**Product**
A four-wheeled robot platform with a small jointed arm on its deck, for teaching and contests.

**Who needs it, and why**
- A start-up that equips colleges and contest teams.
- Its first robots must reach pilot classes this term. Details will change after that.
- Students will take robots apart and repair them with hand tools.

**Targets**
- Volume: 50 a year.
- Size: passes a 900 mm clear doorway. Parked, it is at most 500 mm long and 550 mm high.
- Mass: at most 23 kg without payload, so that two people can lift it.
- Deck load: 10 kg, on a clear flat area of at least 250 x 300 mm beside the arm.
- Driving: at least 0.6 m/s. It turns on the spot with the full load on. Sideways travel isn't needed.
- Floor: crosses cable covers 10 mm high with the full load on, all four wheels staying on the floor.
- Arm: moves a 0.15 kg sample from place to place over the deck and holds it level. It works 180 mm out from its shoulder joint, over at least 150 degrees of turn.
- Supply: on board, 24 V, 400 W at rated load, for at least 15 minutes.
- Stop: one control on top takes the power from wheels and arm.

**Environment**
- Indoors, dry, 5 to 35 °C, on hard floors with good grip.

**Cost**
- A middle-priced product. Cost matters, but a robot that breaks in class costs more.

**Maker**
- A general engineering workshop with machining, sheet metal, welding, woodworking, plastics, casting and printing at hand, or at suppliers nearby. It buys electronics assembly, finishing and catalogue parts.

The designer's answer:

## What the floor and the load ask

The pieces add up to an estimated 21.6 kg, bumpers included.

- Laden at the centre, a wheel carries (21.6 + 10) x 9.81 / 4 = 77 N.
- A 10 kg box on the free side of the deck, 145 mm off centre, raises the near wheels to about 87 N. I design for 88 N.
- A 122 mm wheel at 104 rpm gives 0.66 m/s.

## Turning on the spot

| Option | What it costs | Verdict |
|---|---|---|
| Roller wheels | Many small bearings, for sideways travel nobody needs | no |
| Four steered wheels | Each must turn 23° inward: four more driven joints | no |
| Fixed wheels that skid | Torque and tyre wear | chosen |

Skidding suits a wide, short stance: track 743 mm, wheelbase 310 mm. If one diagonal pair carried everything at the design load, 2 x 88 = 176 N each at a grip of 0.7, each wheel would need 176 x 0.7 x 155 / 371.5 x 0.061 = 3.1 N m. The gearmotor is rated at 4.2 N m. A wheelbase as long as the track would exceed that.

One motor a side with chains would need 8.4 N m motors and chains across moving suspension. Four gearmotors make four equal corners.

## Keeping four wheels down

A rigid frame lifts a wheel on a 10 mm cover. A rocking beam on each side keeps contact but cushions nothing. I give each wheel a swing arm that pivots on a fore-and-aft pin, 139 mm from the centreline, with a coil-over shock. The arm carries the whole drive, with gearbox shaft and axle in one straight line. The price is that the wheel tilts as it rises.

- The shock acts 128 mm from the pivot, the wheel 232 mm.
- Spring: 7.8 N/mm, fitted 10.3 mm short of its free length, so 80 N of preload holds the empty robot about level.
- A centred 10 kg uses 24.5 x 232 / 128 / 7.8 = 5.7 mm of the 11.1 mm bump stroke. A buffer takes the last 4.5 mm.
- The rate at the wheel is 7.8 x (128 / 232)² = 2.4 N/mm. One wheel on a 10 mm cover changes each spring's wheel travel by a quarter of that, or about 6 N.

## The arm that twists

Drive force acts 232 mm outboard of the upright hanger. The peak of 7.8 N m is 128 N at the tread, which twists the hanger by 30 N m. Its 46 mm tongue in 5 mm steel sees about 83 MPa of shear. In 3 mm it would see about 220 MPa, beyond the yield of S355 in shear.

Plate, leaf, hanger, knuckle and saddle are welded. The seats for motor bracket and bearing blocks are milled afterwards in one clamping, because welding pulls them out of line.

## Axle and coupling

The 8 mm shaft runs in two 608 bearings, 69 mm apart. A rigid joint to the gearbox shaft would make these bearings fight the gearbox's own. Six pins in polyurethane bushes pass the torque instead, with 7.8 / (6 x 0.0115) = 113 N each at the peak. Spring pins drive flange and wheel hub, and collars hold the shaft endways.

## Frame and pins

Two slotted 30 x 90 rails run across the robot, with 30 x 30 end rails on top. Pockets under the long rails take the knuckles and the shocks' upper eyes. Each pin enters from the front and screws into a T-nut in the rear slot. A flange nut then clamps the slot's lips, so a student can drop a corner by unplugging its motor and undoing two pins.

The tyres stand 16 mm ahead of the rails, so without bumpers they would meet a wall first. At full speed the laden robot brings 0.5 x 31.6 x 0.66² = 6.9 J. A flat bar across each end therefore carries two rubber pads, which reach 24 mm beyond the tyres. With the wheels still pushing, each pad gives about 11.6 mm at an estimated 70 N/mm, or 810 N.

- On a tyre that force would twist the hanger by 810 x 0.232 = 188 N m. Behind the pads, the corner's own mass adds about 10 N m to the 14 N m of the wheel's push, together less than the drive's peak of 30 N m.
- The bar sees 810 x 0.07 = 57 N m at the rail's end, or 113 MPa, under half the yield of 6061-T6.
- Its holes leave the pins and nuts within reach, and it lies below the main switch and the charge jack.

## An arm with little torque to spare

Four equal servos turn base, shoulder, elbow and wrist. Each gives 0.6 N m continuously.

- Shoulder, outstretched: sample 0.15 x 9.81 x 0.232 = 0.34, forearm 0.16, upper arm 0.03, fork 0.04. That is 0.57 N m.
- Elbow: about 0.2 N m.
- Wrist: 0.15 x 9.81 x 0.023 = 0.03 N m.
- Base: the axis is upright, so on a level floor it only accelerates the arm.

Hung on the base servo's own shaft, the arm would tip it. A 50 x 65 mm ball bearing carries weight and tipping, and a floating dog passes torque only. Shoulder and elbow have a small idler bearing opposite the horn.

The fork's legs stand about 44° off the forearm. With the wrist rolled over and the forearm 44° down they lie level, and shoulder and elbow keep them so.

## Power, stop and leads

Motors take 4 x 3.5 x 24 = 336 W and stalled servos 4 x 2 x 7.4 = 59 W, together 395 W or about 17 A. A 5 Ah pack lasts 5 x 60 / 17 = 17.6 minutes.

The stop button opens the relays' coil circuit. Wheels and servos lose power, and the motors are shorted through resistors to brake. A bracket under the button passes a blow into the front rail.

Each motor lead rises in a free bow to a clip and a latching plug. The arm's leads drop through the base bearing to a grommet on its axis, so they twist rather than pull.

## How each piece is made at 50 a year

Nothing here justifies hard tooling, so sheet, bar and profile do the work.

| Pieces | Material | Process, and what it asks |
|---|---|---|
| Rails | 6063-T6 | Sawn profile, milled and drilled; pockets open downward |
| Deck | Plywood | Routed flat, painted |
| Swing arm | S355 | Laser-cut plate, bar knuckle and saddle; bores reamed after welding |
| Rail pins; wheel shafts | C45; 42CrMo4 | Turned and ground |
| Spring; shock sleeve | Spring steel; brass | Coiled; turned |
| Motor brackets, bearing blocks | 6061-T6 | Milled; corners suit the cutter |
| Bumper bars | 6061-T6 | Flat bar, sawn and drilled |
| Motor hub, wheel hub; shaft flange | 7075-T6; 303 | Milled or turned, holes jig-drilled |
| Wheel core; tyre | ABS; polyurethane rubber | Turned; cast cold on the rim |
| Turntable discs and rings, arm brackets, stop bracket, tray, panel, strap | 5052-H32 | Laser cut, bent where needed; bearing seats milled |
| Turret hub; drive dog | 6061-T6; brass | Turned and milled; milled |
| Battery pad | Foam | Laser cut |
| Controller board | FR4 | Etched and reflowed |

Gearmotors, dampers, bumper pads, servos, bearings, battery, switches, plugs and fasteners are bought.

## Building and servicing

1. Build each corner on the bench: weldment, drive, axle, shock.
2. Slide the nuts for pins and bumpers into the rails, raise the corners into them and pin them. Join the rails, fit the wheels and screw on the bumpers.
3. Fit tray, battery, board and switch panel, and plug in the motors.
4. Build the turntable with its arm on the bench and bolt it to the deck from below. Plug in the leads, lower the deck on the frame and fix it with four screws. Loops in the leads let it lift again.

## Check against the brief

| Target | Verdict |
|---|---|
| 900 mm doorway | Met: 788 mm over the wheels |
| 500 long, 550 high, parked | Met: 480 mm over the bumpers, and 472 mm |
| 23 kg | To be weighed: estimate 21.6 kg, with bumpers |
| 10 kg, 250 x 300 mm clear | Met: about 313 x 366 mm beside the arm, and the deck sees 98 x 550 / 4 / (400 x 8² / 6) = 3.2 MPa, about a tenth of plywood's strength, though a tall load there limits the arm's turn |
| 0.6 m/s | Met at 24 V: 0.66 m/s. To be timed at the pack's last 21 V, where rated torque leaves at most 0.66 x 21 / 24 = 0.58 m/s; if slow on the flat, it needs an earlier cut-off |
| Turn on the spot, laden | To be tested: 3.1 of 4.2 N m by working, at a grip of 0.7 |
| 10 mm covers | To be tested: at full bump about 15 mm stays free under the motors |
| 0.15 kg, level, 180 mm out | To be tested: 207 mm with the legs level, but little torque in hand, and only for samples that the fork can lift from below |
| 150° of turn | Met: 180° over a clear deck; how tall a load still leaves 150° is to be worked out |
| 24 V, 400 W, 15 min | To be tested: 17.6 min on nominal capacity |
| Stop control | Provided; to be tested |
| Middle price, 50 a year | Not costed: bought parts and workshop hours must be priced before release |
| Pilot classes this term | Not shown: no hard tooling, but delivery times are still to be asked |
| Repair with hand tools | To be tried by students: corners, wheels and deck come off with hex keys, spanners, a screwdriver and a pin punch |
| 5 to 35 °C | To be tested: motors and board at 35 °C, as there is no fan, and the pack at 5 °C |

Weak spots, all still open except the arm's reach, which is enough for the brief. The wedges and the cup come loose with the robot, so the model leaves them out:

- There are no holding brakes. A stopped robot creeps on a slope, and the arm may sag without power. Two rubber wedges come with the robot, to go under its wheels wherever it stands on a ramp. The arm needs a rest or a shoulder brake, unless the buyer allows the sag; I have yet to ask.
- The shoulder has only about 5 % in hand. If it fails its trial, it needs a stronger servo.
- The fork doesn't grip. A sample needs a rim or handle that its legs can go under. For other samples a thin plastic cup with such a rim comes with the robot, 40 mm wide below it to fit the 43 mm between the legs. At 10 g it takes 0.01 x 9.81 x 0.232 = 0.02 of the shoulder's last 0.03 N m, so arm and full cup must be tried together.
- A 10 kg box at the side uses 7.9 mm of bump stroke, so it leans on the buffers. If they bottom on a cover, the spring seat nuts must go up.
- Scrub in a turn acts 195 mm below the pivots and shifts load to one diagonal pair of wheels. Should a wheel lift in the turning test, the tyres need a harder tread with less grip; another spring rate wouldn't help.
- The arm serves the deck. It hardly reaches past the front edge, and never the floor.
- The hangers aren't sized for a blow on a tyre at full speed. The bumpers take a wall's, but an obstacle less than 180 mm high passes under them and still strikes the tyres. So does a door frame that catches only the outer 11 mm of a tyre, beside the pad. At 188 N m the hanger would yield, so a low guard across each tyre's full width must be added; it isn't in the model yet. Before any class, the bumpers must be tried against a wall, laden and at full speed.

design.py (build123d, millimetres) builds the pieces and their assembly, and ends with product, the parts list, where each made piece names the folder of its shop programs. Its other words: bodies: what moves as one, the first standing still; joins: how the copies of a body hold; joints: a tree, each at 0 in the pose drawn; stops: copies that meet at the end of a range; loops: pins that close a linkage; rolls: how it runs on the floor; springs: their two ends; cables: drawn only; order: each copy with the way it comes from, and how far; show: about six seconds of the product at work; along: threaded on before the wire is fixed; bends: pressed aside as the other moves; carries: the load of its use; yearly: how many are made in a year; spec: the ratings, loads, sizes and flows of such a product; drives: what moves each axis; tools: tool points with their payload. Part 1 of 3:

FILE: design.py
"""A skid-steered platform on four sprung, separately driven wheels, with a four-servo arm on its deck."""

from itertools import pairwise
from math import atan2, cos, degrees, hypot, radians, sin, sqrt, tan

from build123d import *


# ---------------------------------------------------------------- standard parts
PITCH = {2: 0.4, 2.5: 0.45, 3: 0.5, 4: 0.7, 5: 0.8, 6: 1.0}
CLEAR = {2: 2.2, 2.5: 2.7, 3: 3.4, 4: 4.5, 5: 5.5, 6: 6.6}
FLATS = {2: 4, 3: 5.5, 4: 7, 5: 8, 6: 10, 8: 13, 16: 20}
HEX_HEAD = {3: 2, 4: 2.8, 5: 3.5, 6: 4}
CAP_HEAD = {2.5: (4.5, 2), 4: (7, 3), 6: (10, 5)}
CAPTIVE_WASHER = {3: (9, 0.8), 5: (10, 1)}
PAN_HEAD = {2: (4, 1.6), 2.5: (5, 2.1), 3: (5.6, 2.4), 4: (8, 3.1)}
NUT_H = {2: 1.6, 3: 2.4, 8: 4, 16: 3}
FRAME_WASHER_T, T_NUT_T = 1.6, 3.4
FLANGE_NUT_D, FLANGE_NUT_T, FLANGE_NUT_H = 14.2, 1.1, 6  # DIN 6923 M6
STANDOFF_D, CLINCH_D = 4.2, 5.4
RUN, PRESS = 0.05, 0.02  # the play of a running fit and the interference of a press fit
LEAD_IN = 0.5
REAM_STOCK, REAM_SHORT = 0.2, 0.5  # a reamed hole is drilled so much smaller, and a blind one so much deeper

# ---------------------------------------------------------------- frame: slot 8 profiles, 30 x 30 and 30 x 90
PROFILE, PROFILE_R, WEB = 30, 2, 1.6
SLOT_MOUTH, SLOT_LIP, SLOT_WIDE = 8.2, 1.8, 17
CORE, CORE_BORE = 11, 6.8
RAIL_L, RAIL_CELLS, RAIL_Z = 600, 3, 195
RAIL_W = RAIL_CELLS * PROFILE
RAIL_TOP = RAIL_Z + PROFILE / 2
AXLE_Y = 155
END_X, END_L = 275, 2 * AXLE_Y + RAIL_W
END_Z = RAIL_Z + PROFILE
FRAME_SCREW_YS = [side * AXLE_Y + cell * PROFILE for side in (-1, 1) for cell in (-1, 1)]
ACCESS_D = 11.5
PIN_D, SADDLE_PIN_L = 8, 100  # an ISO 2338 dowel in each saddle
# A rail's pin is a shoulder stud. It slides in from the front, and is screwed into a T-nut in the rear slot until its shoulder seats on the nut.
# A flange nut, at 6 N m, then clamps the slot's lips against the T-nut, so the pin is held both ways and puts no thrust on its seats
RAIL_PIN_L, RAIL_PIN_PLAY, PIN_EDGE, SHOULDER_EDGE = 75, 0.02, 1, 0.3
STUD_D, STUD_L, STUD_RELIEF_D, STUD_RELIEF_L, STUD_SLOT = 6, 14, 4.5, 1.5, (1, 2)
SIDE_SLOT_FLOOR = (RAIL_W - PROFILE + CORE) / 2
POCKET_L, POCKET_W, POCKET_DEEP, POCKET_R = 34, 49.4, 24.5, 6.5  # under the rail, for knuckle and shock eye
POCKET_FLARE, POCKET_MOUTH_DEEP = 1.8, 8  # its wider mouth leads them in, and clears the spring's seat at full bump
DECK_T = 8
DECK_Z = END_Z + PROFILE / 2
DECK_TOP = DECK_Z + DECK_T
DECK_SCREWS = [(sx * END_X, sy * AXLE_Y) for sy in (-1, 1) for sx in (-1, 1)]
DECK_BORE_D, DECK_BORE_DEEP = 7.5, 4
# A flat bar across each end carries two rubber pads ahead of the tyres; its wide holes leave the rails' pins and nuts within reach
BUMPER_L, BUMPER_T, BUMPER_R, BUMPER_HOLE_D, BUMPER_SCREW_X = 770, 10, 4, 16, 240
BUMPER_PAD_X, BUMPER_PAD_D, BUMPER_PAD_L, BUMPER_PAD_TAP = 370, 25, 30, 6.5

# ---------------------------------------------------------------- swing arm; x runs outward from the robot's middle
PIVOT_X, SWING = 139, (-4, 5)
PLATE_W, PLATE_T, PLATE_R, CRANK_R = 96, 3, 2, 4
PAD_DEEP, PAD_ROOM = 0.5, 0.3  # the seats of bracket and blocks are milled into the underside after welding
PLATE_HIGH, PLATE_LOW = 114.5, 97
TAIL_X, CRANK_TOP_X, CRANK_FOOT_X, LEAF_X = 82, 189.5, 235.5, 319
TAIL_HOLE_X, TAIL_HOLE_Y, TAIL_HOLE_D = 90, 25, 8
HANGER_SHOULDER, HANGER_R, TONGUE_W = 179, 6, 46
HANGER_T = 5
TAB_W, TAB_Y, TAB_L, TAB_PLAY = 20, 22, 2, 0.2
KNUCKLE_D, KNUCKLE_L = 16, 47
BUSH_D, BUSH_PRESS, BUSH_L, BUSH_FLANGE_D, BUSH_FLANGE_T = 10, 0.03, 8.5, 15, 1
SADDLE_X, SADDLE_Z = 279, 94
SADDLE_W, SADDLE_H, SADDLE_L, SADDLE_R = 24, 13, 102, 2
SADDLE_BORE, SADDLE_SEAT, SADDLE_SEAT_L = 8.1, PIN_D - PRESS, 12  # the pin is tight at its far end only
WINDOW_L, WINDOW_W, WINDOW_R = 20, 12.6, 2.5  # for the damper's eye
# Two pockets lighten the saddle from below. Their roofs clear the pin's bore, which lies in four whole lands
HOLLOW_W, HOLLOW_L, HOLLOW_Y, HOLLOW_DEEP, HOLLOW_R = 18, 31, 25.5, 11, 4.5

# ---------------------------------------------------------------- shock; lengths run from the lower pin
SHOCK_X = 268
SHOCK_L = hypot(SADDLE_X - SHOCK_X, RAIL_Z - SADDLE_Z)
SHOCK_LEAN = degrees(atan2(SADDLE_X - SHOCK_X, RAIL_Z - SADDLE_Z))
EYE_W, LOW_EYE_D, TOP_EYE_D = 10, 14, 16
EYE_BUSH_L, EYE_BUSH_WALL = 12, 1.5  # polyurethane bushes let both eyes tilt as the swing arm twists
DAMPER_D, DAMPER_CAP, DAMPER_L, ROD_D = 19, 10, 53, 8
NECK_D = 17.5  # neck and lower eye pass through the M19 x 1 seat nut
SEAT_D, LOW_SEAT, LOW_SEAT_T, TOP_SEAT, TOP_SEAT_T = 27, 23, 5.5, 81, 2.5
PISTON_D, PISTON_AT, PISTON_T = 14, 30, 6
BUFFER_D, BUFFER_L, BUFFER_STROKE, BUFFER_ROOM_D = 9.5, 12, 4.5, 12.5  # it cushions the end of the bump stroke
REBOUND_D, REBOUND_L, REBOUND_STROKE = 11, 4, 1.2  # and this ring the end of the droop
SLEEVE_D, SLEEVE_L, SLEEVE_SQUEEZE = 10, 48.4, 0.25  # the upper eye's bush is stretched over it
SPRING_D, SPRING_WIRE, SPRING_COILS, SPRING_FREE = 26.5, 2.8, 6, 68.3  # 7.8 N/mm
SPRING_L = TOP_SEAT - LOW_SEAT

# ---------------------------------------------------------------- wheel drive
WHEEL_D, WHEEL_W, WHEEL_X, WHEEL_BORE = 122, 45, 349, 24
TYRE_T = 4
AXLE_Z = WHEEL_D / 2
WHEEL_PCD, WHEEL_BOLTS, WHEEL_TAP = 40, 6, 15
RIM_D = WHEEL_D - 2 * TYRE_T
# The tread is cast on the core, and bonds to the whole rim; four low ribs in it take the side scrub of skid steering
RIBS, RIB_W, RIB_H, RIB_PITCH = 4, 1.5, 0.8, 10.5
RIB_ZS = [(WHEEL_W - RIB_W) / 2 + (i - (RIBS - 1) / 2) * RIB_PITCH for i in range(RIBS)]
SHAFT_D, SHAFT_X, SHAFT_L, SHAFT_FLAT, FLAT_L = 8, 205, 145, 3.5, 9
SHAFT_PLAY = 0.02  # it slides through the 608 bearings' bores
BLOCK_XS = (249.5, 308.5)
BLOCK_L, BLOCK_W, BLOCK_BELOW, BLOCK_R = 23, 39, 22, 3.5
BLOCK_FOOT_W, FOOT_T, BLOCK_BOLT_Y = 72, 8, 26
BLOCK_TOP = PLATE_LOW - PLATE_T + PAD_DEEP - AXLE_Z
BLOCK_POCKET, BLOCK_POCKET_DEEP, LIGHTENING_R = (32, 16), 18, 5.5  # under the plate, it lightens the block
BEARING_D, BEARING_W, BLOCK_LIP, BLOCK_LIP_D, BLOCK_MOUTH_D = 22, 7, 3, 19, 23  # 608 bearing
COLLAR_D, COLLAR_W = 16, 8  # DIN 705 collar
KEYHOLE_D, KEYHOLE_AT = 4, BLOCK_LIP + BEARING_W + COLLAR_W / 2  # under the block, for the key that sets the collar
FACE_X = 182
GEARBOX, GEARBOX_L, GEARBOX_R, GEARBOX_PCD, GEARBOX_OFFSET = 62, 37, 3, 70, 10
CAN_D, CAN_L = 60, 96
SPIGOT_D, SPIGOT_L, OUTPUT_L = 24, 3, 22  # the spigot centres the gearbox in its bracket
KEY_W, KEY_L, KEY_SUNK, KEYWAY_TOP = 3, 10, 1.8, 5.4  # JIS B 1301 key, as the gearbox's 8 mm shaft has it
KEY_FLOOR = SHAFT_D / 2 - KEY_SUNK
OUTLET_X, OUTLET_Z, OUTLET_W = 136, 104.5, 16  # the lead's hood on the can
BRACKET_X, BRACKET_WALL, BRACKET_LOW, BRACKET_FOOT_W = 141, 6, 40, 74
BRACKET_TOP = PLATE_HIGH - PLATE_T + PAD_DEEP
BRACKET_POCKET, BRACKET_POCKET_DEEP = (60, 33), 5.5  # under the plate, it lightens the flange
BRACKET_BOLT_XS, BRACKET_BOLT_Y = (149.5, 177.5), 40
GUSSET_Y, GUSSET_T, GUSSET_L, GUSSET_H = 32, 4, 16, 33
GUSSET_R = 5.5  # the cutter's corner
MOTOR_HUB_X, MOTOR_HUB_L, MOTOR_HUB_FLATS, MOTOR_HUB_SIDES, MOTOR_SCREW_AT = 194, 10, 33, 12, 3
COUPLING_GAP, COUPLING_PCD, COUPLING_BOLTS, COUPLING_HOLE = 1, 23, 6, 3.2
COUPLING_X = MOTOR_HUB_X + MOTOR_HUB_L + COUPLING_GAP
# Each of the flange's bolts holds a pin, which drives in a polyurethane bush in the hub: the coupling passes torque but no bending
DRIVE_PIN_D, DRIVE_PIN_L, DRIVE_BUSH_D, DRIVE_BUSH_L, DRIVE_BUSH_EDGE = 4.5, 6, 7, 6, 0.3
BUSH_SQUEEZE = 0.04  # on the diameter of a polyurethane bush
FLANGE_D, FLANGE_T, FLANGE_BOSS_D, FLANGE_L = 30, 3, 14, 13.5
CROSS_PIN_D, CROSS_PIN_AT = 3, 8.5  # DIN 1481 spring pin through flange and shaft
HUB_PIN_L, HUB_PIN_AT = 18, 7  # a second one drives the wheel's hub and holds it on; the set bolt only takes up the play
HUB_VENT_D = 5  # through the floor of the hub's bore, on which the shaft stops
HUB_D, HUB_T, HUB_BOSS_D, HUB_L, HUB_PILOT_L, HUB_SCREW_AT = 48, 4, 19, 21.5, 4, 14
HUB_FLOOR = SHAFT_X + SHAFT_L - WHEEL_X
SHAFT_PINS_AT, SHAFT_FLAT_AT = (COUPLING_X + CROSS_PIN_AT - SHAFT_X, WHEEL_X - HUB_PIN_AT - SHAFT_X), WHEEL_X - HUB_SCREW_AT - SHAFT_X
WHEEL_POSE = 45

# ---------------------------------------------------------------- mid-size servo; z = 0 is under its lugs
SERVO_L, SERVO_W, SERVO_BELOW = 33, 16.5, 20
SERVO_OFFSET = SERVO_L / 2 - SERVO_W / 2
LUG_L, LUG_T, LUG_PITCH = 45, 2, (40, 8)
SERVO_STEP, SERVO_TOP, SERVO_BOSS, SERVO_STEP_X = 5.5, 8, 10, 18.5
SPLINE_D, SPLINE_TOP = 5, 14
HORN_D, HORN_T, HORN_FACE, HORN_PCD = 17, 2.5, 15.5, 12
LEAD_OUT, LEAD_Z = 1.8, -15.5
SEAM, SEAM_ZS = 0.3, (-2, 4)  # where the case, its gear deck and its cover meet

# ---------------------------------------------------------------- turntable
TABLE_X = 77
GROMMET_AT, GROMMET_D, GROMMET_BORE = (TABLE_X, 0), 16, 5  # it grips the arm's four leads on the base's axis
BASE_D, BASE_T = 128, 3
BASE_BORE = 22  # round the grommet
RING_D, RING_T, RING_BORE, RING_SEAT = 104, 2, 62, 0.85
POST_PCD, POST_D, POST_L, POST_TAP = 80, 5, 40, 12
SPACER_D, SPACER_L, SPACER_BORE = 6, 6, 3.2
RING_SPACER_D, RING_SPACER_L = 5, 8  # 0.3 short: the screws spring the rings on to the bearing before they meet
POST_TOP = DECK_TOP + BASE_T + POST_L
SERVO_DISC_TOP = POST_TOP + NUT_H[3] + RING_T
RACE_BORE, RACE_D, RACE_W = 50, 65, 10  # 63810 bearing
RACE_Z = SERVO_DISC_TOP + SPACER_L + RING_T - RING_SEAT
RACE_TOP = RACE_Z + RACE_W
RING_TOP = RACE_TOP - RING_SEAT + RING_T
TOP_DISC_D, TOP_DISC_T = 58, 4
TURRET_TOP = RACE_TOP + TOP_DISC_T
TURRET_SEAT, TURRET_LIP_D, TURRET_LIP_T, TURRET_TAP = RACE_BORE + PRESS / 2, 55, 1, 5.5
TURRET_ROOM_D, TURRET_ROOM_H = 42, 1.5
# The horn carries a dog, whose rim is a spigot in the hub's bore and whose two lugs drive in the hub's slots. It floats along the axis,
# so the servo gives torque only; its spigot centres the servo under the bearing while the posts' nuts are tightened
DOG_D, DOG_T, DOG_BOSS_D, DOG_BOSS_T, DOG_FLOAT, DOG_TURN = 24, 3, 22, 1, 1, 135
DOG_L, DOG_LUG_W, DOG_R = 39, 6, 2.5
DOG_Z = SERVO_DISC_TOP + HORN_FACE - HORN_T
DOG_SLOT_DEEP = RACE_TOP - DOG_Z + DOG_FLOAT
# The arm's leads go down through the bearing, by a window in top disc and hub on the idlers' side, and swing in an arc in the servo disc.
# The top disc's window runs on under the arm, to the shoulder's lead
WAY_R, WAY_TURN, WAY_L, WAY_W, WAY_ENTRY = 19, 250, 10, 6.5, (-22, -6.5)
ARC_R, ARC_W, ARC_FROM, ARC_SPAN = 20, 8, 57, 206

# ---------------------------------------------------------------- arm; y is across it, toward the horns
SHEET, BEND_R = 1.5, 1.5
ELBOW_SHEET = 2  # the elbow's cradle carries the wrist on its end wall
ARM_W, ARM_SPAN, CENTRE_D = 19, 46, 6
LINK_L, LONG_U, SHORT_U = 30, 42, 23
UPPER_L = 2 * LINK_L + LONG_U + SHORT_U
LEG_HOLE_PITCH, WEB_HOLE_Y = 14, 15.5
CRADLE_L, CRADLE_WALL_L, CRADLE_TAB, CRADLE_R, RELIEF = 46, 40, 6, 1.5, 0.5
CRADLE_AXIS = SHEET + 0.5 + SERVO_W / 2
CRADLE_H = CRADLE_AXIS + SERVO_W / 2
CRADLE_DEEP = SERVO_BELOW + 2.1
CRADLE_HOLE_YS, CRADLE_LIGHT_D = (-7.5, -15.5), 4
JOINT_PITCH, JOINT_ZS = 8, (7.5, 13.5)  # where the two forearm cradles are screwed together
SHOULDER_X, SHOULDER_Y = -SERVO_OFFSET, 12
SHOULDER_Z = TURRET_TOP + CRADLE_AXIS
SHOULDER_LUG_Y = ARM_SPAN / 2 - 2 * SHEET - HORN_FACE
ELBOW_LUG_Y = ARM_SPAN / 2 - HORN_FACE
ELBOW_DEEP = CRADLE_DEEP + ELBOW_LUG_Y - SHOULDER_LUG_Y
FOREARM_JOINT_X, WRIST_PLATE_Y, WRIST_CRADLE_Z = 35.5, 1, -1.75
END_WALL_X = SERVO_OFFSET - FOREARM_JOINT_X
WRIST_LUG_X = FOREARM_JOINT_X + SHEET + CRADLE_DEEP
FORK_H, FORK_REACH, FORK_DROP, FORK_TIP_R, FORK_ROOT = 22, 27, 23, 9, 3.5
FORK_KNEE, FORK_KNEE_R, FORK_BORE = 7, 8, 4
IDLER_W, IDLER_SHIM, IDLER_POST = 2.5, 0.5, 5  # MF63 flanged bearing on a clinch standoff
IDLER_SEAT = CENTRE_D - PRESS / 2  # all that so small a bearing bears; its flange and its screw keep it in
IDLER_Y = SHOULDER_LUG_Y - CRADLE_DEEP - IDLER_POST
YAW, SHOULDER_POSE, ELBOW_POSE, WRIST_POSE = -45, 30, 44, -18
WRIST_RANGE = (-175, 5)  # the horn is clocked so that the fork can turn its legs up, to carry a load

# ---------------------------------------------------------------- electrics, between the long rails
TRAY_L, TRAY_Z, TRAY_FLANGE = 220, 172, 26
TRAY_HALF = AXLE_Y - RAIL_W / 2 - 0.5
TRAY_FLOOR = TRAY_Z + SHEET
TRAY_SCREWS = [(x, side * (AXLE_Y - PROFILE)) for side in (-1, 1) for x in (-70, 70)]
BATTERY, BATTERY_Y = (130, 68, 39), -66
STRAP_W, STRAP_FOOT, STRAP_EAR, STRAP_SCREW_X = 25, 20, 14, 78
PAD_L, PAD_T, PAD_SQUEEZE = 120, 3, 0.9
BOARD, BOARD_T, BOARD_R, BOARD_Y, BOARD_POST = (160, 124), 1.6, 3, 40, 8
BOARD_HOLES = [(x, side * y) for side in (-1, 1) for x, y in ((-74, 50), (0, 57), (74, 50))]
BOARD_HOLE_D = 3.2
BOARD_TOP = TRAY_Z + BOARD_POST + BOARD_T
CORNER_SIDES = [(-1, -1), (1, -1), (-1, 1), (1, 1)]
MOTOR_SOCKETS = [(sx * BOARD[0] / 2, sy * 27) for sx, sy in CORNER_SIDES]
BATTERY_SOCKET, SWITCH_SOCKET, STOP_SOCKET, CHARGE_SOCKET = (-56, -53), (45, 50), (52, -53), (-63, -42)
SERVO_SOCKETS = [(x, 55) for x in (-26, -14, 14, 26)]
MINIFIT, MINIFIT_PITCH = (12.8, 13.8, 9.6), 4.2  # Mini-Fit Jr. 6-way, right angle
MINIFIT_PEG_AT, MINIFIT_PEG_D, MINIFIT_PINS_AT, MINIFIT_PIN_D = 6.6, 3, (13.9, 19.4), 1.8
XT60, XT60_PITCH, XT60_PIN_D, XT60_GRIP = (15.6, 8.1, 14), 7.2, 4.5, 8  # XT60 connector
KK_PITCH, KK_PIN, KK_BASE, KK_PLUG = 2.54, 0.64, 3.2, 12.7  # KK 254
PANEL_L, PANEL_H, PANEL_FOOT, PANEL_AXIS = 110, 29, 24, 16
PANEL_SCREW_XS = (-46, 46)
SWITCH_X, SWITCH_HOLE, JACK_X, JACK_D = 15, (28, 11), -22, 8
STOP_AT, STOP_D = (-96, -178), 16  # upright on the deck, inside its edges and beyond the arm's reach
STOP_THREAD_L, STOP_DEEP, STOP_LUG, STOP_LUG_X = 14, 20, (0.5, 2.8, 6), 3
STOP_BRACKET_W, STOP_BRACKET_L, STOP_BRACKET_T = 36, 34, 2  # the button's nut holds it under the deck, and it stands on the front rail
FLAG, FLAG_BARREL_D, FLAG_L = (3.5, 5.5, 10), 3.5, 11  # insulated flag receptacle for a 2.8 x 0.5 tab
MOTOR_LEAD, POWER_LEAD, CHARGE_LEAD, CONTROL_LEAD, SERVO_LEAD = 5, 4, 3, 1.6, 1.4
CLIP_X, CLIP_W, CLIP_HOLE, CLIP_AXIS = 104, 5, 4.8, BOARD_TOP + MINIFIT[2] / 2 - TRAY_FLOOR
CLIPS = [(CLIP_X if x > 0 else -CLIP_X, BOARD_Y + y) for x, y in MOTOR_SOCKETS]
TIE_W, ARM_TIE_AT, ARM_TIE_ROOM = 2.5, 21, (ARM_W + 0.4, SHEET + SERVO_LEAD + 0.3)


def shock_line(angle):
    """From the shock's lower pin to its upper one, as the swing arm sees it with the wheel raised by this angle."""
    return Vector(SHOCK_X - PIVOT_X, 0).rotate(Axis.Z, -angle) - Vector(SADDLE_X - PIVOT_X, SADDLE_Z - RAIL_Z)


DROOP, BUMP = (abs(shock_line(end).length - SHOCK_L) for end in SWING)
BORE_FLOOR, BORE_ROOF = PISTON_AT - BUMP, PISTON_AT + PISTON_T + DROOP
BUFFER_Z, REBOUND_Z = BORE_FLOOR + BUFFER_STROKE - BUFFER_L, BORE_ROOF - REBOUND_STROKE
EYE_SWING = [degrees(atan2(-line.X, line.Y)) - SHOCK_LEAN for line in map(shock_line, SWING)]
UP = (Align.CENTER, Align.CENTER, Align.MIN)
DOWN = (Align.CENTER, Align.CENTER, Align.MAX)


# ================================================================ sketches and features that several pieces share
def circle_of(diameter, count, start=0):
    turns = [radians(start + 360 * i / count) for i in range(count)]
    return [(diameter / 2 * cos(t), diameter / 2 * sin(t)) for t in turns]


HORN_HOLES = circle_of(HORN_PCD, 4)
POSTS = circle_of(POST_PCD, 4)
WHEEL_HOLES = circle_of(WHEEL_PCD, WHEEL_BOLTS, 30)
COUPLING_HOLES = circle_of(COUPLING_PCD, COUPLING_BOLTS, 30)
GEARBOX_HOLES = [(x - GEARBOX_OFFSET, y) for x, y in circle_of(GEARBOX_PCD, 4, 45)]
LUG_HOLES = [(SERVO_OFFSET + sx * LUG_PITCH[0] / 2, sy * LUG_PITCH[1] / 2) for sx in (-1, 1) for sy in (-1, 1)]
TAB_HOLES = [(x - SERVO_OFFSET, CRADLE_AXIS + y) for x, y in LUG_HOLES]
CRADLE_HOLES = [(sx * LUG_PITCH[0] / 2, y) for sx in (-1, 1) for y in CRADLE_HOLE_YS]
TURRET_HOLES = [(x, SHOULDER_Y + SHOULDER_LUG_Y + y) for x, y in CRADLE_HOLES]
JOINT_HOLES = [(sx * JOINT_PITCH / 2, z) for sx in (-1, 1) for z in JOINT_ZS]
END_WALL_HOLES = [(WRIST_PLATE_Y - z - ELBOW_LUG_Y, CRADLE_AXIS - WRIST_CRADLE_Z + x) for x, z in JOINT_HOLES]
BRACKET_BOLTS = [(x, side * BRACKET_BOLT_Y) for x in BRACKET_BOLT_XS for side in (-1, 1)]
BLOCK_BOLTS = [(x, side * BLOCK_BOLT_Y) for x in BLOCK_XS for side in (-1, 1)]
# The three seats under a swing arm: from x, to x, and their height.
PADS = [(BRACKET_X - PAD_ROOM, FACE_X + BRACKET_WALL + PAD_ROOM, BRACKET_TOP),
        *[(x - BLOCK_L / 2 - PAD_ROOM, x + BLOCK_L / 2 + PAD_ROOM, AXLE_Z + BLOCK_TOP) for x in BLOCK_XS]]


def half_section(*points):
    """The half section of a round piece, from (diameter, z) points, to be revolved about Z."""
    with BuildSketch(Plane.XZ) as section:
        Polygon(*[(d / 2, z) for d, z in points], align=None)
    return section.sketch


def bore_line(diameter, z0, z1, lead=LEAD_IN):
    """The points of a bore from z0 up to z1, with a lead-in at each mouth."""
    return [(diameter + 2 * lead, z0), (diameter, z0 + lead), (diameter, z1 - lead), (diameter + 2 * lead, z1)]


def seat_line(diameter, mouth, floor):
    """The points of a blind reamed seat from its mouth up to its flat floor, with a lead-in."""
    drilled, reamed = diameter - REAM_STOCK, floor - REAM_SHORT
    return [*bore_line(diameter, mouth, floor)[:2], (diameter, reamed), (drilled, reamed), (drilled, floor)]


def bent_section(plane, points, thick=SHEET, radius=BEND_R):
    """The section of a sheet that is bent along a centre line."""
    line = [Vector(p) for p in points]
    ways = [(b - a).normalized() for a, b in pairwise(line)]
    turns = list(zip([ways[0], *ways], [*ways, ways[-1]]))
    shifts = [(a + b).rotate(Axis.Z, 90) * (thick / 2 / (1 + a.dot(b))) for a, b in turns]
    with BuildSketch(plane) as section:
        Polygon(*[p - s for p, s in zip(line, shifts)], *[p + s for p, s in zip(line, shifts)][::-1], align=None)
        for point, shift, (a, b) in list(zip(line, shifts, turns))[1:-1]:
            inward = shift if a.cross(b).Z > 0 else -shift
            fillet(section.vertices().sort_by_distance(point + inward)[0], radius)
            fillet(section.vertices().sort_by_distance(point - inward)[0], radius + thick)
    return section.sketch


def horn_pattern(plane, centres, turn=0, bore=CENTRE_D):
    """The servo brackets' hole pattern, a centre hole and four for M2, at each of the centres."""
    with BuildSketch(plane) as pattern:
        with Locations(*centres):
            Circle(bore / 2)
            with PolarLocations(HORN_PCD / 2, len(HORN_HOLES), turn):
                Circle(CLEAR[2] / 2)
    return pattern.sketch


def holes(plane, centres, diameter):
    with BuildSketch(plane) as pattern:
        with Locations(*centres):
            Circle(diameter / 2)
    return pattern.sketch


def profile_section(cells):
    """A slot 8 profile of so many 30 mm cells, in the YZ plane."""
    h, gap = PROFILE / 2, WEB / sqrt(2)
    side = [(SLOT_MOUTH / 2, h), (SLOT_MOUTH / 2, h - SLOT_LIP), (SLOT_WIDE / 2, h - SLOT_LIP),
            (SLOT_WIDE / 2, SLOT_WIDE / 2 + gap), (CORE / 2 - gap, CORE / 2)]
    slot = [*[(-x, y) for x, y in side], *side[::-1]]
    neck = h - SLOT_WIDE / 2 - WEB
    quarter = [(h - CORE / 2, CORE / 2 - gap), (neck, h - neck - gap), (neck, h - SLOT_LIP)]
    half = [*quarter, *[(-x, y) for x, y in quarter[::-1]]]
    end = (cells - 1) * h
    with BuildSketch(Plane.YZ) as section:
        RectangleRounded(cells * PROFILE, PROFILE, PROFILE_R)
        with GridLocations(PROFILE, 0, cells, 1):
            Circle(CORE_BORE / 2, mode=Mode.SUBTRACT)
            for turn in (0, 180):
                Polygon(*slot, align=None, rotation=turn, mode=Mode.SUBTRACT)
        for way in (-1, 1):
            with Locations((way * end, 0)):
                Polygon(*slot, align=None, rotation=-90 * way, mode=Mode.SUBTRACT)
        if cells > 1:
            with GridLocations(PROFILE, 0, cells - 1, 1):
                Polygon(*half, *[(-x, -y) for x, y in half], align=None, mode=Mode.SUBTRACT)
    return section.sketch


# ================================================================ frame
def make_long_rail():
    pins = [(side * x, 0) for side in (-1, 1) for x in (PIVOT_X, SHOCK_X)]
    underside, flare = Plane.XY.offset(-PROFILE / 2), 2 * POCKET_FLARE
    with BuildPart() as pocket:
        with BuildSketch(underside):
            RectangleRounded(POCKET_L + flare, POCKET_W + flare, POCKET_R + POCKET_FLARE)
        extrude(amount=POCKET_MOUTH_DEEP + POCKET_FLARE)
        chamfer(pocket.edges().group_by(Axis.Z)[-1], POCKET_FLARE)
        with BuildSketch(underside):
            RectangleRounded(POCKET_L, POCKET_W, POCKET_R)
        extrude(amount=POCKET_DEEP)
    with BuildPart() as rail:
        extrude(profile_section(RAIL_CELLS), RAIL_L / 2, both=True)
        with Locations(*pins):
            add(pocket.part, mode=Mode.SUBTRACT)
        extrude(holes(Plane.XZ, pins, PIN_D), RAIL_W / 2, both=True, mode=Mode.SUBTRACT)
    return rail.part


def make_rail_pin():
    """The origin is in the shoulder; the stud points to +Z, and is slotted for a screwdriver."""
    d, (wide, deep) = PIN_D - RAIL_PIN_PLAY, STUD_SLOT
    with BuildPart() as pin:
        revolve(half_section((0, -RAIL_PIN_L), (d - 2 * PIN_EDGE, -RAIL_PIN_L), (d, PIN_EDGE - RAIL_PIN_L), (d, -SHOULDER_EDGE),
                             (d - 2 * SHOULDER_EDGE, 0), (STUD_RELIEF_D, 0), (STUD_RELIEF_D, STUD_RELIEF_L), (STUD_D, STUD_RELIEF_L),
                             (STUD_D, STUD_L - PIN_EDGE), (STUD_D - 2 * PIN_EDGE, STUD_L), (0, STUD_L)), Axis.Z)
        with Locations((0, 0, STUD_L)):
            Box(STUD_D, wide, deep, align=DOWN, mode=Mode.SUBTRACT)
    return pin.part


def make_end_rail():
    with BuildPart() as rail:
        extrude(profile_section(1), END_L / 2, both=True)
        with Locations(*[(y, 0, PROFILE / 2) for y in FRAME_SCREW_YS]):
            CounterBoreHole(CLEAR[6] / 2, ACCESS_D / 2, (PROFILE - CORE) / 2)
    return rail.part


def make_bumper_bar():
    """Its back, which lies on the rail, is z = 0."""
    with BuildPart() as bar:
        with BuildSketch():
            RectangleRounded(BUMPER_L, PROFILE, BUMPER_R)
        extrude(amount=BUMPER_T)
        with Locations(*[(side * x, 0) for side in (-1, 1) for x in (PIVOT_X, SHOCK_X)]):
            Hole(BUMPER_HOLE_D / 2)
        with Locations(*[(side * x, 0) for side in (-1, 1) for x in (BUMPER_SCREW_X, BUMPER_PAD_X)]):
            Hole(CLEAR[6] / 2)
    return bar.part


def make_bumper_pad():
    with BuildPart() as pad:
        Cylinder(BUMPER_PAD_D / 2, BUMPER_PAD_L, align=UP)
        Cylinder(6 / 2, BUMPER_PAD_TAP, align=UP, mode=Mode.SUBTRACT)
    return pad.part


def make_deck():
    with BuildPart() as deck:
        with BuildSketch():
            Rectangle(RAIL_L, END_L)
        extrude(amount=DECK_T)
        with Locations(*[(x, y, DECK_T) for x, y in DECK_SCREWS]):
            CounterBoreHole(CLEAR[4] / 2, DECK_BORE_D / 2, DECK_BORE_DEEP)
        with Locations(*[(TABLE_X + x, y) for x, y in POSTS]):
            Hole(CLEAR[3] / 2)
        with Locations(GROMMET_AT):
            Hole(GROMMET_D / 2)
        with Locations(STOP_AT):
            Hole(STOP_D / 2 + 0.1)
    return deck.part


# ================================================================ swing arm: five pieces, TIG welded in a jig
def make_swing_plate(pads=PADS[:2]):
    """The origin is on top of the plate, under the hanger."""
    high, low = -PLATE_T / 2, PLATE_LOW - PLATE_HIGH - PLATE_T / 2
    stations = [(TAIL_X, high), (CRANK_TOP_X, high), (CRANK_FOOT_X, low), (SADDLE_X - SADDLE_W / 2, low)]
    with BuildPart() as plate:
        extrude(bent_section(Plane.XZ, [(x - PIVOT_X, z) for x, z in stations], PLATE_T, CRANK_R), PLATE_W / 2, both=True)
        fillet(plate.edges().filter_by(Axis.Z).group_by(Axis.X)[0], PLATE_R)
        with Locations(*[(x - PIVOT_X, y) for x, y in BRACKET_BOLTS + BLOCK_BOLTS[:2]]):
            Hole(CLEAR[6] / 2)
        with Locations(*[(TAIL_HOLE_X - PIVOT_X, side * TAIL_HOLE_Y) for side in (-1, 1)]):
            Hole(TAIL_HOLE_D / 2)
        with BuildSketch():
            with GridLocations(0, 2 * TAB_Y, 1, 2):
                Rectangle(HANGER_T + TAB_PLAY, TAB_W + TAB_PLAY)
        extrude(amount=-PLATE_T, mode=Mode.SUBTRACT)
        for start, end, z in pads:
            with Locations(((start + end) / 2 - PIVOT_X, 0, z - PLATE_HIGH)):
                Box(end - start, PLATE_W, 2 * PAD_DEEP, align=DOWN, mode=Mode.SUBTRACT)
    return plate.part


def make_outer_leaf(pads=PADS[2:]):
    """The origin is under the edge that meets the saddle."""
    root = SADDLE_X + SADDLE_W / 2
    with BuildPart() as leaf:
        with BuildSketch() as outline:
            Rectangle(LEAF_X - root, PLATE_W, align=(Align.MIN, Align.CENTER))
            fillet(outline.vertices().group_by(Axis.X)[-1], PLATE_R)
        extrude(amount=PLATE_T)
        with Locations(*[(x - root, y) for x, y in BLOCK_BOLTS[2:]]):
            Hole(CLEAR[6] / 2)
        for start, end, _ in pads:
            with Locations(((start + end) / 2 - root, 0)):
                Box(end - start, PLATE_W, PAD_DEEP, align=UP, mode=Mode.SUBTRACT)
    return leaf.part


def make_hanger():
    """Flat in XY; its foot stands on y = 0."""
    with BuildPart() as hanger:
        with BuildSketch() as outline:
            Rectangle(PLATE_W, HANGER_SHOULDER - PLATE_HIGH, align=(Align.CENTER, Align.MIN))
            fillet(outline.vertices().group_by(Axis.Y)[-1], HANGER_R)
            Rectangle(TONGUE_W, RAIL_Z - KNUCKLE_D / 2 - PLATE_HIGH, align=(Align.CENTER, Align.MIN))
            fillet(outline.vertices().group_by(Axis.Y)[-2].sort_by(Axis.X)[1:3], HANGER_T)
            with GridLocations(2 * TAB_Y, 0, 2, 1):
                Rectangle(TAB_W, TAB_L, align=(Align.CENTER, Align.MAX))
        extrude(amount=HANGER_T / 2, both=True)
    return hanger.part


def make_knuckle():
    h = KNUCKLE_L / 2
    with BuildPart() as knuckle:
        revolve(half_section(*bore_line(BUSH_D, -h, h), (KNUCKLE_D, h), (KNUCKLE_D, -h)), Axis.Z)
    return knuckle.part


def make_saddle():
    """A length of bright flat bar, with a window for the damper's eye."""
    with BuildPart() as saddle:
        with BuildSketch(Plane.XZ):
            RectangleRounded(SADDLE_W, SADDLE_H, SADDLE_R)
            Circle(SADDLE_SEAT / 2, mode=Mode.SUBTRACT)
        extrude(amount=SADDLE_L / 2, both=True)
        extrude(holes(Plane.XZ.offset(-SADDLE_L / 2), [(0, 0)], SADDLE_BORE), SADDLE_L - SADDLE_SEAT_L, mode=Mode.SUBTRACT)
        chamfer(saddle.faces().sort_by(Axis.Y)[-1].inner_wires()[0].edges(), LEAD_IN)
        with BuildSketch():
            RectangleRounded(WINDOW_L, WINDOW_W, WINDOW_R)
        extrude(amount=SADDLE_H, both=True, mode=Mode.SUBTRACT)
        with BuildSketch(Plane.XY.offset(-SADDLE_H / 2)):
            with GridLocations(0, 2 * HOLLOW_Y, 1, 2):
                RectangleRounded(HOLLOW_W, HOLLOW_L, HOLLOW_R)
        extrude(amount=HOLLOW_DEEP, mode=Mode.SUBTRACT)
    return saddle.part


def make_pivot_bush():
    d = BUSH_D + BUSH_PRESS
    with BuildPart() as bush:
        revolve(half_section((PIN_D + RUN, BUSH_FLANGE_T), (PIN_D + RUN, -BUSH_L), (d - 0.6, -BUSH_L), (d, 0.6 - BUSH_L),
                             (d, 0), (BUSH_FLANGE_D, 0), (BUSH_FLANGE_D, BUSH_FLANGE_T)), Axis.Z)
    return bush.part


# ================================================================ shock
def make_damper_body():
    """The origin is the lower pin. A recess at each end of the bore holds a buffer; the ledge round it is the swing arm's last stop."""
    neck, bore, rod = LOW_SEAT - LOW_SEAT_T, PISTON_D + RUN, ROD_D + RUN
    with BuildPart() as body:
        with BuildSketch(Plane.XZ):
            Circle(LOW_EYE_D / 2)
            Rectangle(LOW_EYE_D, DAMPER_CAP, align=(Align.CENTER, Align.MIN))
            Circle(PIN_D / 2 + EYE_BUSH_WALL, mode=Mode.SUBTRACT)
        extrude(amount=EYE_W / 2, both=True)
        revolve(half_section((0, DAMPER_CAP), (NECK_D, DAMPER_CAP), (NECK_D, neck), (DAMPER_D, neck), (DAMPER_D, DAMPER_L - 1),
                             (DAMPER_D - 2, DAMPER_L), (rod, DAMPER_L), (rod, REBOUND_Z + REBOUND_L), (BUFFER_ROOM_D, REBOUND_Z + REBOUND_L),
                             (BUFFER_ROOM_D, BORE_ROOF), (bore, BORE_ROOF), (bore, BORE_FLOOR), (BUFFER_ROOM_D, BORE_FLOOR),
                             (BUFFER_ROOM_D, BUFFER_Z), (0, BUFFER_Z)), Axis.Z)
    return body.part


def make_damper_rod():
    """The origin is the upper pin."""
    line = [(0, PISTON_AT), (PISTON_D, PISTON_AT), (PISTON_D, PISTON_AT + PISTON_T), (ROD_D, PISTON_AT + PISTON_T),
            (ROD_D, TOP_SEAT - 3), (DAMPER_D, TOP_SEAT - 3), (DAMPER_D, TOP_SEAT), (SEAT_D, TOP_SEAT), (SEAT_D, TOP_SEAT + TOP_SEAT_T),
            (EYE_W - 1, TOP_SEAT + TOP_SEAT_T), (EYE_W - 1, SHOCK_L), (0, SHOCK_L)]
    with BuildPart() as rod:
        revolve(half_section(*[(d, z - SHOCK_L) for d, z in line]), Axis.Z)
        Cylinder(TOP_EYE_D / 2, EYE_W, rotation=(90, 0, 0))
        Cylinder(SLEEVE_D / 2 + EYE_BUSH_WALL, EYE_W, rotation=(90, 0, 0), mode=Mode.SUBTRACT)
    return rod.part


def make_eye_bush(bore, play):
    with BuildPart() as bush:
        Cylinder(bore / 2 + EYE_BUSH_WALL, EYE_BUSH_L)
        Hole((bore + play) / 2)
    return bush.part


def make_bump_buffer():
    with BuildPart() as buffer:
        Cylinder(BUFFER_D / 2, BUFFER_L, align=UP)
        fillet(buffer.edges().group_by(Axis.Z)[-1], 2)
    return buffer.part


def make_preload_nut():
    with BuildPart() as nut:
        Cylinder(SEAT_D / 2, LOW_SEAT_T, align=DOWN)
        chamfer(nut.edges().filter_by(GeomType.CIRCLE), LEAD_IN)
        Hole(DAMPER_D / 2)
    return nut.part


def make_shock_spring():
    with BuildPart() as spring:
        Cylinder(SPRING_D / 2, SPRING_L, align=UP)
        Hole(SPRING_D / 2 - SPRING_WIRE)
    return spring.part


def make_shock_sleeve():
    """Pushed into the bush of the damper's upper eye; it turns on the pin and centres the eye in the rail's pocket."""
    h, d = SLEEVE_L / 2, SLEEVE_D
    with BuildPart() as sleeve:
        revolve(half_section(*bore_line(PIN_D + RUN, -h, h, 0.3), (d - 0.6, h), (d, h - 0.3), (d, 0.3 - h), (d - 0.6, -h)), Axis.Z)
    return sleeve.part


# ================================================================ wheel drive
def make_bearing_block():
    """The bore lies along Z, from the lip at z = 0 to the mouth; the foot faces +Y."""
    seat, d = BLOCK_LIP + BEARING_W, BEARING_D - PRESS
    with BuildPart() as block:
        with BuildSketch() as outline:
            with Locations((0, BLOCK_TOP)):
                Rectangle(BLOCK_W, BLOCK_TOP + BLOCK_BELOW, align=(Align.CENTER, Align.MAX))
                Rectangle(BLOCK_FOOT_W, FOOT_T, align=(Align.CENTER, Align.MAX))
            fillet(outline.vertices().group_by(Axis.Y)[1].sort_by(Axis.X)[1:3], BLOCK_R)
        extrude(amount=BLOCK_L)
        revolve(half_section((0, 0), (BLOCK_LIP_D, 0), (BLOCK_LIP_D, BLOCK_LIP), (d, BLOCK_LIP), (d, seat),
                             (BLOCK_MOUTH_D, seat + LEAD_IN), (BLOCK_MOUTH_D, BLOCK_L), (0, BLOCK_L)), Axis.Z, mode=Mode.SUBTRACT)
        with Locations(Plane.XZ.offset(-BLOCK_TOP)):
            with Locations(*[(side * BLOCK_BOLT_Y, BLOCK_L / 2) for side in (-1, 1)]):
                Cylinder(6 / 2, FOOT_T, align=UP, mode=Mode.SUBTRACT)
        extrude(holes(Plane.XZ, [(0, KEYHOLE_AT)], KEYHOLE_D), BLOCK_BELOW, mode=Mode.SUBTRACT)
        with BuildSketch(Plane.XZ.offset(-BLOCK_TOP)):
            with Locations((0, BLOCK_L / 2)):
                RectangleRounded(*BLOCK_POCKET, LIGHTENING_R)
        extrude(amount=BLOCK_POCKET_DEEP, mode=Mode.SUBTRACT)
    return block.part


def make_motor_bracket():
    """The origin is on the output axis, in the face that the gearbox lies on; X points down and Z outward."""
    top, under, foot = AXLE_Z - BRACKET_TOP, AXLE_Z - BRACKET_TOP + FOOT_T, AXLE_Z - BRACKET_LOW
    reach, half = FACE_X - BRACKET_X, PLATE_W / 2
    with BuildPart() as bracket:
        with BuildSketch():
            Polygon((top, -half), (under + GUSSET_H, -half), (foot, -BRACKET_FOOT_W / 2), (foot, BRACKET_FOOT_W / 2),
                    (under + GUSSET_H, half), (top, half), align=None)
        extrude(amount=BRACKET_WALL)
        with Locations((top, 0, 0)):
            Box(FOOT_T, PLATE_W, reach, align=(Align.MIN, Align.CENTER, Align.MAX))
        with BuildSketch(Plane.XZ):
            Polygon((under, 0), (under, -GUSSET_L), (under + GUSSET_H, 0), align=None)
        slope = extrude(amount=half, both=True, mode=Mode.PRIVATE)
        with BuildSketch() as ribs:
            with Locations((under, 0)):
                Rectangle(FOOT_T, PLATE_W, align=(Align.MAX, Align.CENTER))
                with GridLocations(0, 2 * GUSSET_Y + GUSSET_T, 1, 2):
                    Rectangle(GUSSET_H, GUSSET_T, align=(Align.MIN, Align.CENTER))
            fillet(ribs.vertices().group_by(Axis.X)[1].sort_by(Axis.Y)[1:-1], GUSSET_R)
        add(extrude(amount=-GUSSET_L, mode=Mode.PRIVATE) & slope)
        revolve(half_section((0, 0), *bore_line(SPIGOT_D, 0, BRACKET_WALL)[:2], (SPIGOT_D, BRACKET_WALL), (0, BRACKET_WALL)), Axis.Z, mode=Mode.SUBTRACT)
        extrude(holes(Plane.XY, GEARBOX_HOLES, CLEAR[5]), BRACKET_WALL, mode=Mode.SUBTRACT)
        with BuildSketch(Plane.YZ.offset(top)):
            with Locations((0, -reach / 2)):
                RectangleRounded(*BRACKET_POCKET, LIGHTENING_R)
        extrude(amount=BRACKET_POCKET_DEEP, mode=Mode.SUBTRACT)
        extrude(holes(Plane.YZ.offset(top), [(y, x - FACE_X) for x, y in BRACKET_BOLTS], 6), FOOT_T + GUSSET_R, mode=Mode.SUBTRACT)
    return bracket.part


def make_gearmotor_case():
    """The origin is on the output axis, in the mounting face; the can lies toward -Z."""
    with BuildPart() as case:
        with BuildSketch():
            with Locations((-GEARBOX_OFFSET, 0)):
                RectangleRounded(GEARBOX, GEARBOX, GEARBOX_R)
        extrude(amount=-GEARBOX_L)
        with Locations((-GEARBOX_OFFSET, 0, -GEARBOX_L)):
            Cylinder(CAN_D / 2, CAN_L, align=DOWN)
        fillet(case.edges().group_by(Axis.Z)[0], 1)
        with Locations((AXLE_Z - OUTLET_Z + 1.5, 0, OUTLET_X - FACE_X)):
            Box(10, OUTLET_W, 9)
        Cylinder((SPIGOT_D - RUN) / 2, SPIGOT_L, align=UP)
        revolve(half_section((0, -20.1), (14.1, -20.1), (14.1, -11.9), (SHAFT_D + RUN, -11.9), (SHAFT_D + RUN, SPIGOT_L), (0, SPIGOT_L)),
                Axis.Z, mode=Mode.SUBTRACT)
        with Locations(*GEARBOX_HOLES):
            Hole(5 / 2, 12)
    return case.part


def make_gearmotor_shaft():
    with BuildPart() as shaft:
        revolve(half_section((0, -20), (14, -20), (14, -12), (SHAFT_D, -12), (SHAFT_D, OUTPUT_L - LEAD_IN),
                             (SHAFT_D - 2 * LEAD_IN, OUTPUT_L), (0, OUTPUT_L)), Axis.Z)
        with BuildSketch(Plane.YZ.offset(KEY_FLOOR)):
            with Locations((0, OUTPUT_L)):
                SlotCenterToCenter(2 * KEY_L, KEY_W, rotation=90)
        extrude(amount=KEY_SUNK, mode=Mode.SUBTRACT)
    return shaft.part


def make_key():
    with BuildPart() as key:
        Box(KEY_W, KEY_W, KEY_L, align=(Align.MIN, Align.CENTER, Align.MIN))
        chamfer(key.edges().filter_by(Axis.Z), 0.2)
    return key.part


def make_motor_hub():
    with BuildPart() as hub:
        with BuildSketch():
            RegularPolygon(MOTOR_HUB_FLATS / 2, MOTOR_HUB_SIDES, major_radius=False, rotation=180 / MOTOR_HUB_SIDES)
        extrude(amount=MOTOR_HUB_L)
        revolve(half_section((0, 0), *bore_line(SHAFT_D, 0, MOTOR_HUB_L)[:2], (SHAFT_D, MOTOR_HUB_L), (0, MOTOR_HUB_L)), Axis.Z, mode=Mode.SUBTRACT)
        Box(KEYWAY_TOP, KEY_W, MOTOR_HUB_L, align=(Align.MIN, Align.CENTER, Align.MIN), mode=Mode.SUBTRACT)
        with Locations(*[(x, y, MOTOR_HUB_L) for x, y in COUPLING_HOLES]):
            CounterSinkHole(DRIVE_BUSH_D / 2, DRIVE_BUSH_D / 2 + DRIVE_BUSH_EDGE, DRIVE_BUSH_L, 90)
        extrude(holes(Plane.YZ, [(0, MOTOR_SCREW_AT)], 3), MOTOR_HUB_FLATS, mode=Mode.SUBTRACT)
    return hub.part


def make_shaft_flange():
    """The origin is in the face that carries the coupling's pins."""
    with BuildPart() as flange:
        revolve(half_section(*bore_line(SHAFT_D, 0, FLANGE_L), (FLANGE_BOSS_D - 1, FLANGE_L), (FLANGE_BOSS_D, FLANGE_L - LEAD_IN),
                             (FLANGE_BOSS_D, FLANGE_T), (FLANGE_D, FLANGE_T), (FLANGE_D, 0)), Axis.Z)
        with Locations(*COUPLING_HOLES):
            Hole(COUPLING_HOLE / 2)
        extrude(holes(Plane.YZ, [(0, CROSS_PIN_AT)], CROSS_PIN_D), FLANGE_D, both=True, mode=Mode.SUBTRACT)
    return flange.part


def make_wheel_shaft():
    with BuildPart() as shaft:
        Cylinder((SHAFT_D - SHAFT_PLAY) / 2, SHAFT_L, align=UP)
        chamfer(shaft.edges().filter_by(GeomType.CIRCLE), LEAD_IN)
        with Locations((SHAFT_FLAT, 0, SHAFT_FLAT_AT)):
            Box(1, SHAFT_D, FLAT_L, align=(Align.MIN, Align.CENTER, Align.CENTER), mode=Mode.SUBTRACT)
        extrude(holes(Plane.YZ, [(0, z) for z in SHAFT_PINS_AT], CROSS_PIN_D), SHAFT_D, both=True, mode=Mode.SUBTRACT)
    return shaft.part


def make_wheel_hub():
    """The origin is in the face that lies on the wheel."""
    pilot = WHEEL_BORE - 2 * RUN
    with BuildPart() as hub:
        revolve(half_section(*seat_line(SHAFT_D, -HUB_L, HUB_FLOOR), (HUB_VENT_D, HUB_FLOOR), (HUB_VENT_D, HUB_PILOT_L), (pilot - 1, HUB_PILOT_L),
                             (pilot, HUB_PILOT_L - LEAD_IN), (pilot, 0), (HUB_D, 0), (HUB_D, -HUB_T), (HUB_BOSS_D, -HUB_T),
                             (HUB_BOSS_D, LEAD_IN - HUB_L), (HUB_BOSS_D - 1, -HUB_L)), Axis.Z)
        extrude(holes(Plane.YZ, [(0, -HUB_PIN_AT)], CROSS_PIN_D), HUB_D, both=True, mode=Mode.SUBTRACT)
        with Locations(*WHEEL_HOLES):
            Hole(CLEAR[4] / 2)
        extrude(holes(Plane.YZ, [(0, -HUB_SCREW_AT)], 5), HUB_D, mode=Mode.SUBTRACT)
    return hub.part


def rib_sections():
    with BuildSketch(Plane.XZ) as ribs:
        with Locations(*[(RIM_D / 2, z) for z in RIB_ZS]):
            Rectangle(RIB_H, RIB_W, align=(Align.MIN, Align.MIN))
    return ribs.sketch


def make_wheel_core():
    with BuildPart() as core:
        revolve(half_section(*bore_line(WHEEL_BORE, 0, WHEEL_W), (RIM_D, WHEEL_W), (RIM_D, 0)), Axis.Z)
        revolve(rib_sections(), Axis.Z)
        with Locations(*WHEEL_HOLES):
            Hole((4 - PITCH[4]) / 2)
            Cylinder(4 / 2, WHEEL_TAP, align=UP, mode=Mode.SUBTRACT)
    return core.part


def make_tyre():
    """A tread in the core's colour, cast on its primed rim and flush with its faces."""
    with BuildPart() as tyre:
        Cylinder(WHEEL_D / 2, WHEEL_W, align=UP)
        Hole(RIM_D / 2)
        revolve(rib_sections(), Axis.Z, mode=Mode.SUBTRACT)
    return tyre.part

def make_collar():
    with BuildPart() as collar:
        Cylinder(COLLAR_D / 2, COLLAR_W, align=UP)
        chamfer(collar.edges().filter_by(GeomType.CIRCLE), LEAD_IN)
        Hole(SHAFT_D / 2)
        extrude(holes(Plane.YZ, [(0, COLLAR_W / 2)], 4), COLLAR_D, mode=Mode.SUBTRACT)
    return collar.part


# ================================================================ turntable
def make_base_disc():
    with BuildPart() as disc:
        Cylinder(BASE_D / 2, BASE_T, align=UP)
        Hole(BASE_BORE / 2)
        with Locations(*POSTS):
            Hole(CLEAR[3] / 2)
    return disc.part


def make_servo_disc():
    with BuildPart() as disc:
        with BuildSketch():
            Circle(RING_D / 2)
            with Locations((SERVO_OFFSET, 0)):
                RectangleRounded(SERVO_L + 0.6, SERVO_W + 0.6, 1, mode=Mode.SUBTRACT)
            with Locations((-SERVO_W / 2, 0)):
                RectangleRounded(2 * LEAD_OUT + 0.6, 4, 1, mode=Mode.SUBTRACT)
            with BuildLine(mode=Mode.PRIVATE):
                swing = CenterArc((0, 0), ARC_R, ARC_FROM, ARC_SPAN)
            SlotArc(swing, ARC_W, mode=Mode.SUBTRACT)
        extrude(amount=RING_T)
        with Locations(*POSTS):
            Hole(CLEAR[3] / 2)
        with Locations(*LUG_HOLES):
            Hole(2 / 2)
    return disc.part


def make_bearing_ring():
    """Two of these clamp the bearing's outer ring, which their seats centre."""
    with BuildPart() as ring:
        Cylinder(RING_D / 2, RING_T, align=UP)
        with Locations((0, 0, RING_T)):
            CounterBoreHole(RING_BORE / 2, (RACE_D + RUN) / 2, RING_SEAT)
        with Locations(*POSTS):
            Hole(CLEAR[3] / 2)
    return ring.part


def lead_way(along=0):
    """A point on the middle line of the leads' window, in the turret."""
    return Vector(WAY_R, along).rotate(Axis.Z, WAY_TURN)


def lead_window():
    with BuildSketch() as window:
        SlotCenterPoint(lead_way(), lead_way(WAY_L / 2), WAY_W)
    return window.sketch


def dog_outline(diameter, length, wide, radius):
    """A disc with two lugs along X, which are blended into it."""
    with BuildSketch() as outline:
        Circle(diameter / 2)
        SlotOverall(length, wide)
        fillet(outline.vertices().sort_by_distance((0, 0, 0))[:4], radius)
    return outline.sketch


def dog_slots(diameter=DOG_D):
    """The dog's room in the hub; the lugs' ends and blends stand clear."""
    return dog_outline(diameter, DOG_L + 2 * DOG_FLOAT, DOG_LUG_W + RUN, DOG_R + DOG_FLOAT).rotate(Axis.Z, DOG_TURN)


def make_drive_dog():
    """The origin is in its underside, where a recess fits the horn's rim."""
    with BuildPart() as dog:
        extrude(dog_outline(DOG_D - RUN, DOG_L, DOG_LUG_W, DOG_R), DOG_T)
        Cylinder(DOG_BOSS_D / 2, DOG_T + DOG_BOSS_T, align=UP)
        revolve(half_section((0, 0), *bore_line(HORN_D + RUN, 0, HORN_T)[:2], (HORN_D + RUN, HORN_T), (0, HORN_T)), Axis.Z, mode=Mode.SUBTRACT)
        extrude(horn_pattern(Plane.XY, [(0, 0)], -DOG_TURN), DOG_T + DOG_BOSS_T, mode=Mode.SUBTRACT)
    return dog.part


def make_turret_hub():
    """The origin is at the underside of the bearing."""
    d = TURRET_SEAT
    with BuildPart() as hub:
        revolve(half_section((TURRET_ROOM_D, -TURRET_LIP_T), (TURRET_LIP_D, -TURRET_LIP_T), (TURRET_LIP_D, 0), (d, 0), (d, RACE_W - LEAD_IN),
                             (d - 1, RACE_W), (DOG_D + 2 * LEAD_IN, RACE_W), (DOG_D, RACE_W - LEAD_IN), (DOG_D, TURRET_ROOM_H),
                             (TURRET_ROOM_D, TURRET_ROOM_H)), Axis.Z)
        extrude(Plane.XY.offset(RACE_W) * dog_slots(), -DOG_SLOT_DEEP, mode=Mode.SUBTRACT)
        extrude(lead_window(), RACE_W, both=True, mode=Mode.SUBTRACT)
        with Locations(*[(x, y, RACE_W) for x, y in TURRET_HOLES]):
            Cylinder(2.5 / 2, TURRET_TAP, align=DOWN, mode=Mode.SUBTRACT)
            Cylinder((2.5 - PITCH[2.5]) / 2, TURRET_TAP + 1, align=DOWN, mode=Mode.SUBTRACT)
    return hub.part


def make_top_disc():
    with BuildPart() as disc:
        with BuildSketch():
            Circle(TOP_DISC_D / 2)
            Circle(DOG_D / 2, mode=Mode.SUBTRACT)
            add(lead_window(), mode=Mode.SUBTRACT)
            SlotCenterPoint((lead_way(-WAY_L / 2) + Vector(WAY_ENTRY)) / 2, WAY_ENTRY, WAY_W, mode=Mode.SUBTRACT)
        extrude(amount=TOP_DISC_T)
        with Locations(*TURRET_HOLES):
            Hole(CLEAR[2.5] / 2)
    return disc.part


# ================================================================ arm
def make_servo_case():
    """The output lies on Z, and the case reaches toward +X."""
    end = SERVO_OFFSET + SERVO_L / 2
    with BuildPart() as case:
        with BuildSketch(Plane.XY.offset(-SERVO_BELOW)):
            with Locations((SERVO_OFFSET, 0)):
                RectangleRounded(SERVO_L, SERVO_W, 1)
        extrude(amount=SERVO_BELOW + SERVO_TOP)
        with BuildSketch(Plane.XZ):
            Polygon((SERVO_STEP_X - 1.5, SERVO_TOP), (SERVO_STEP_X, SERVO_STEP), (end, SERVO_STEP), (end, SERVO_TOP), align=None)
        extrude(amount=SERVO_W, both=True, mode=Mode.SUBTRACT)
        with BuildSketch(*[Plane.XY.offset(z) for z in SEAM_ZS]):
            with Locations((SERVO_OFFSET, 0)):
                Rectangle(SERVO_L, SERVO_W)
                RectangleRounded(SERVO_L - 2 * SEAM, SERVO_W - 2 * SEAM, 1 - SEAM, mode=Mode.SUBTRACT)
        extrude(amount=SEAM, mode=Mode.SUBTRACT)
        with BuildSketch():
            with Locations((SERVO_OFFSET, 0)):
                RectangleRounded(LUG_L, SERVO_W - 1.5, 1.5)
            with Locations(*LUG_HOLES):
                Circle(CLEAR[2] / 2, mode=Mode.SUBTRACT)
        extrude(amount=LUG_T)
        Cylinder(12 / 2, SERVO_BOSS, align=UP)
        with Locations((-SERVO_W / 2, 0, LEAD_Z)):
            Box(2 * LEAD_OUT, 3.5, 3)
        revolve(half_section((0, 1.9), (11.1, 1.9), (11.1, 6.1), (SPLINE_D + RUN, 6.1), (SPLINE_D + RUN, SERVO_BOSS), (0, SERVO_BOSS)),
                Axis.Z, mode=Mode.SUBTRACT)
    return case.part


def make_servo_output():
    """The output gear and its 25-tooth spline."""
    with BuildPart() as output:
        revolve(half_section((0, 2), (11, 2), (11, 6), (SPLINE_D, 6), (SPLINE_D, SPLINE_TOP), (2.5, SPLINE_TOP), (2.5, 8), (0, 8)), Axis.Z)
    return output.part
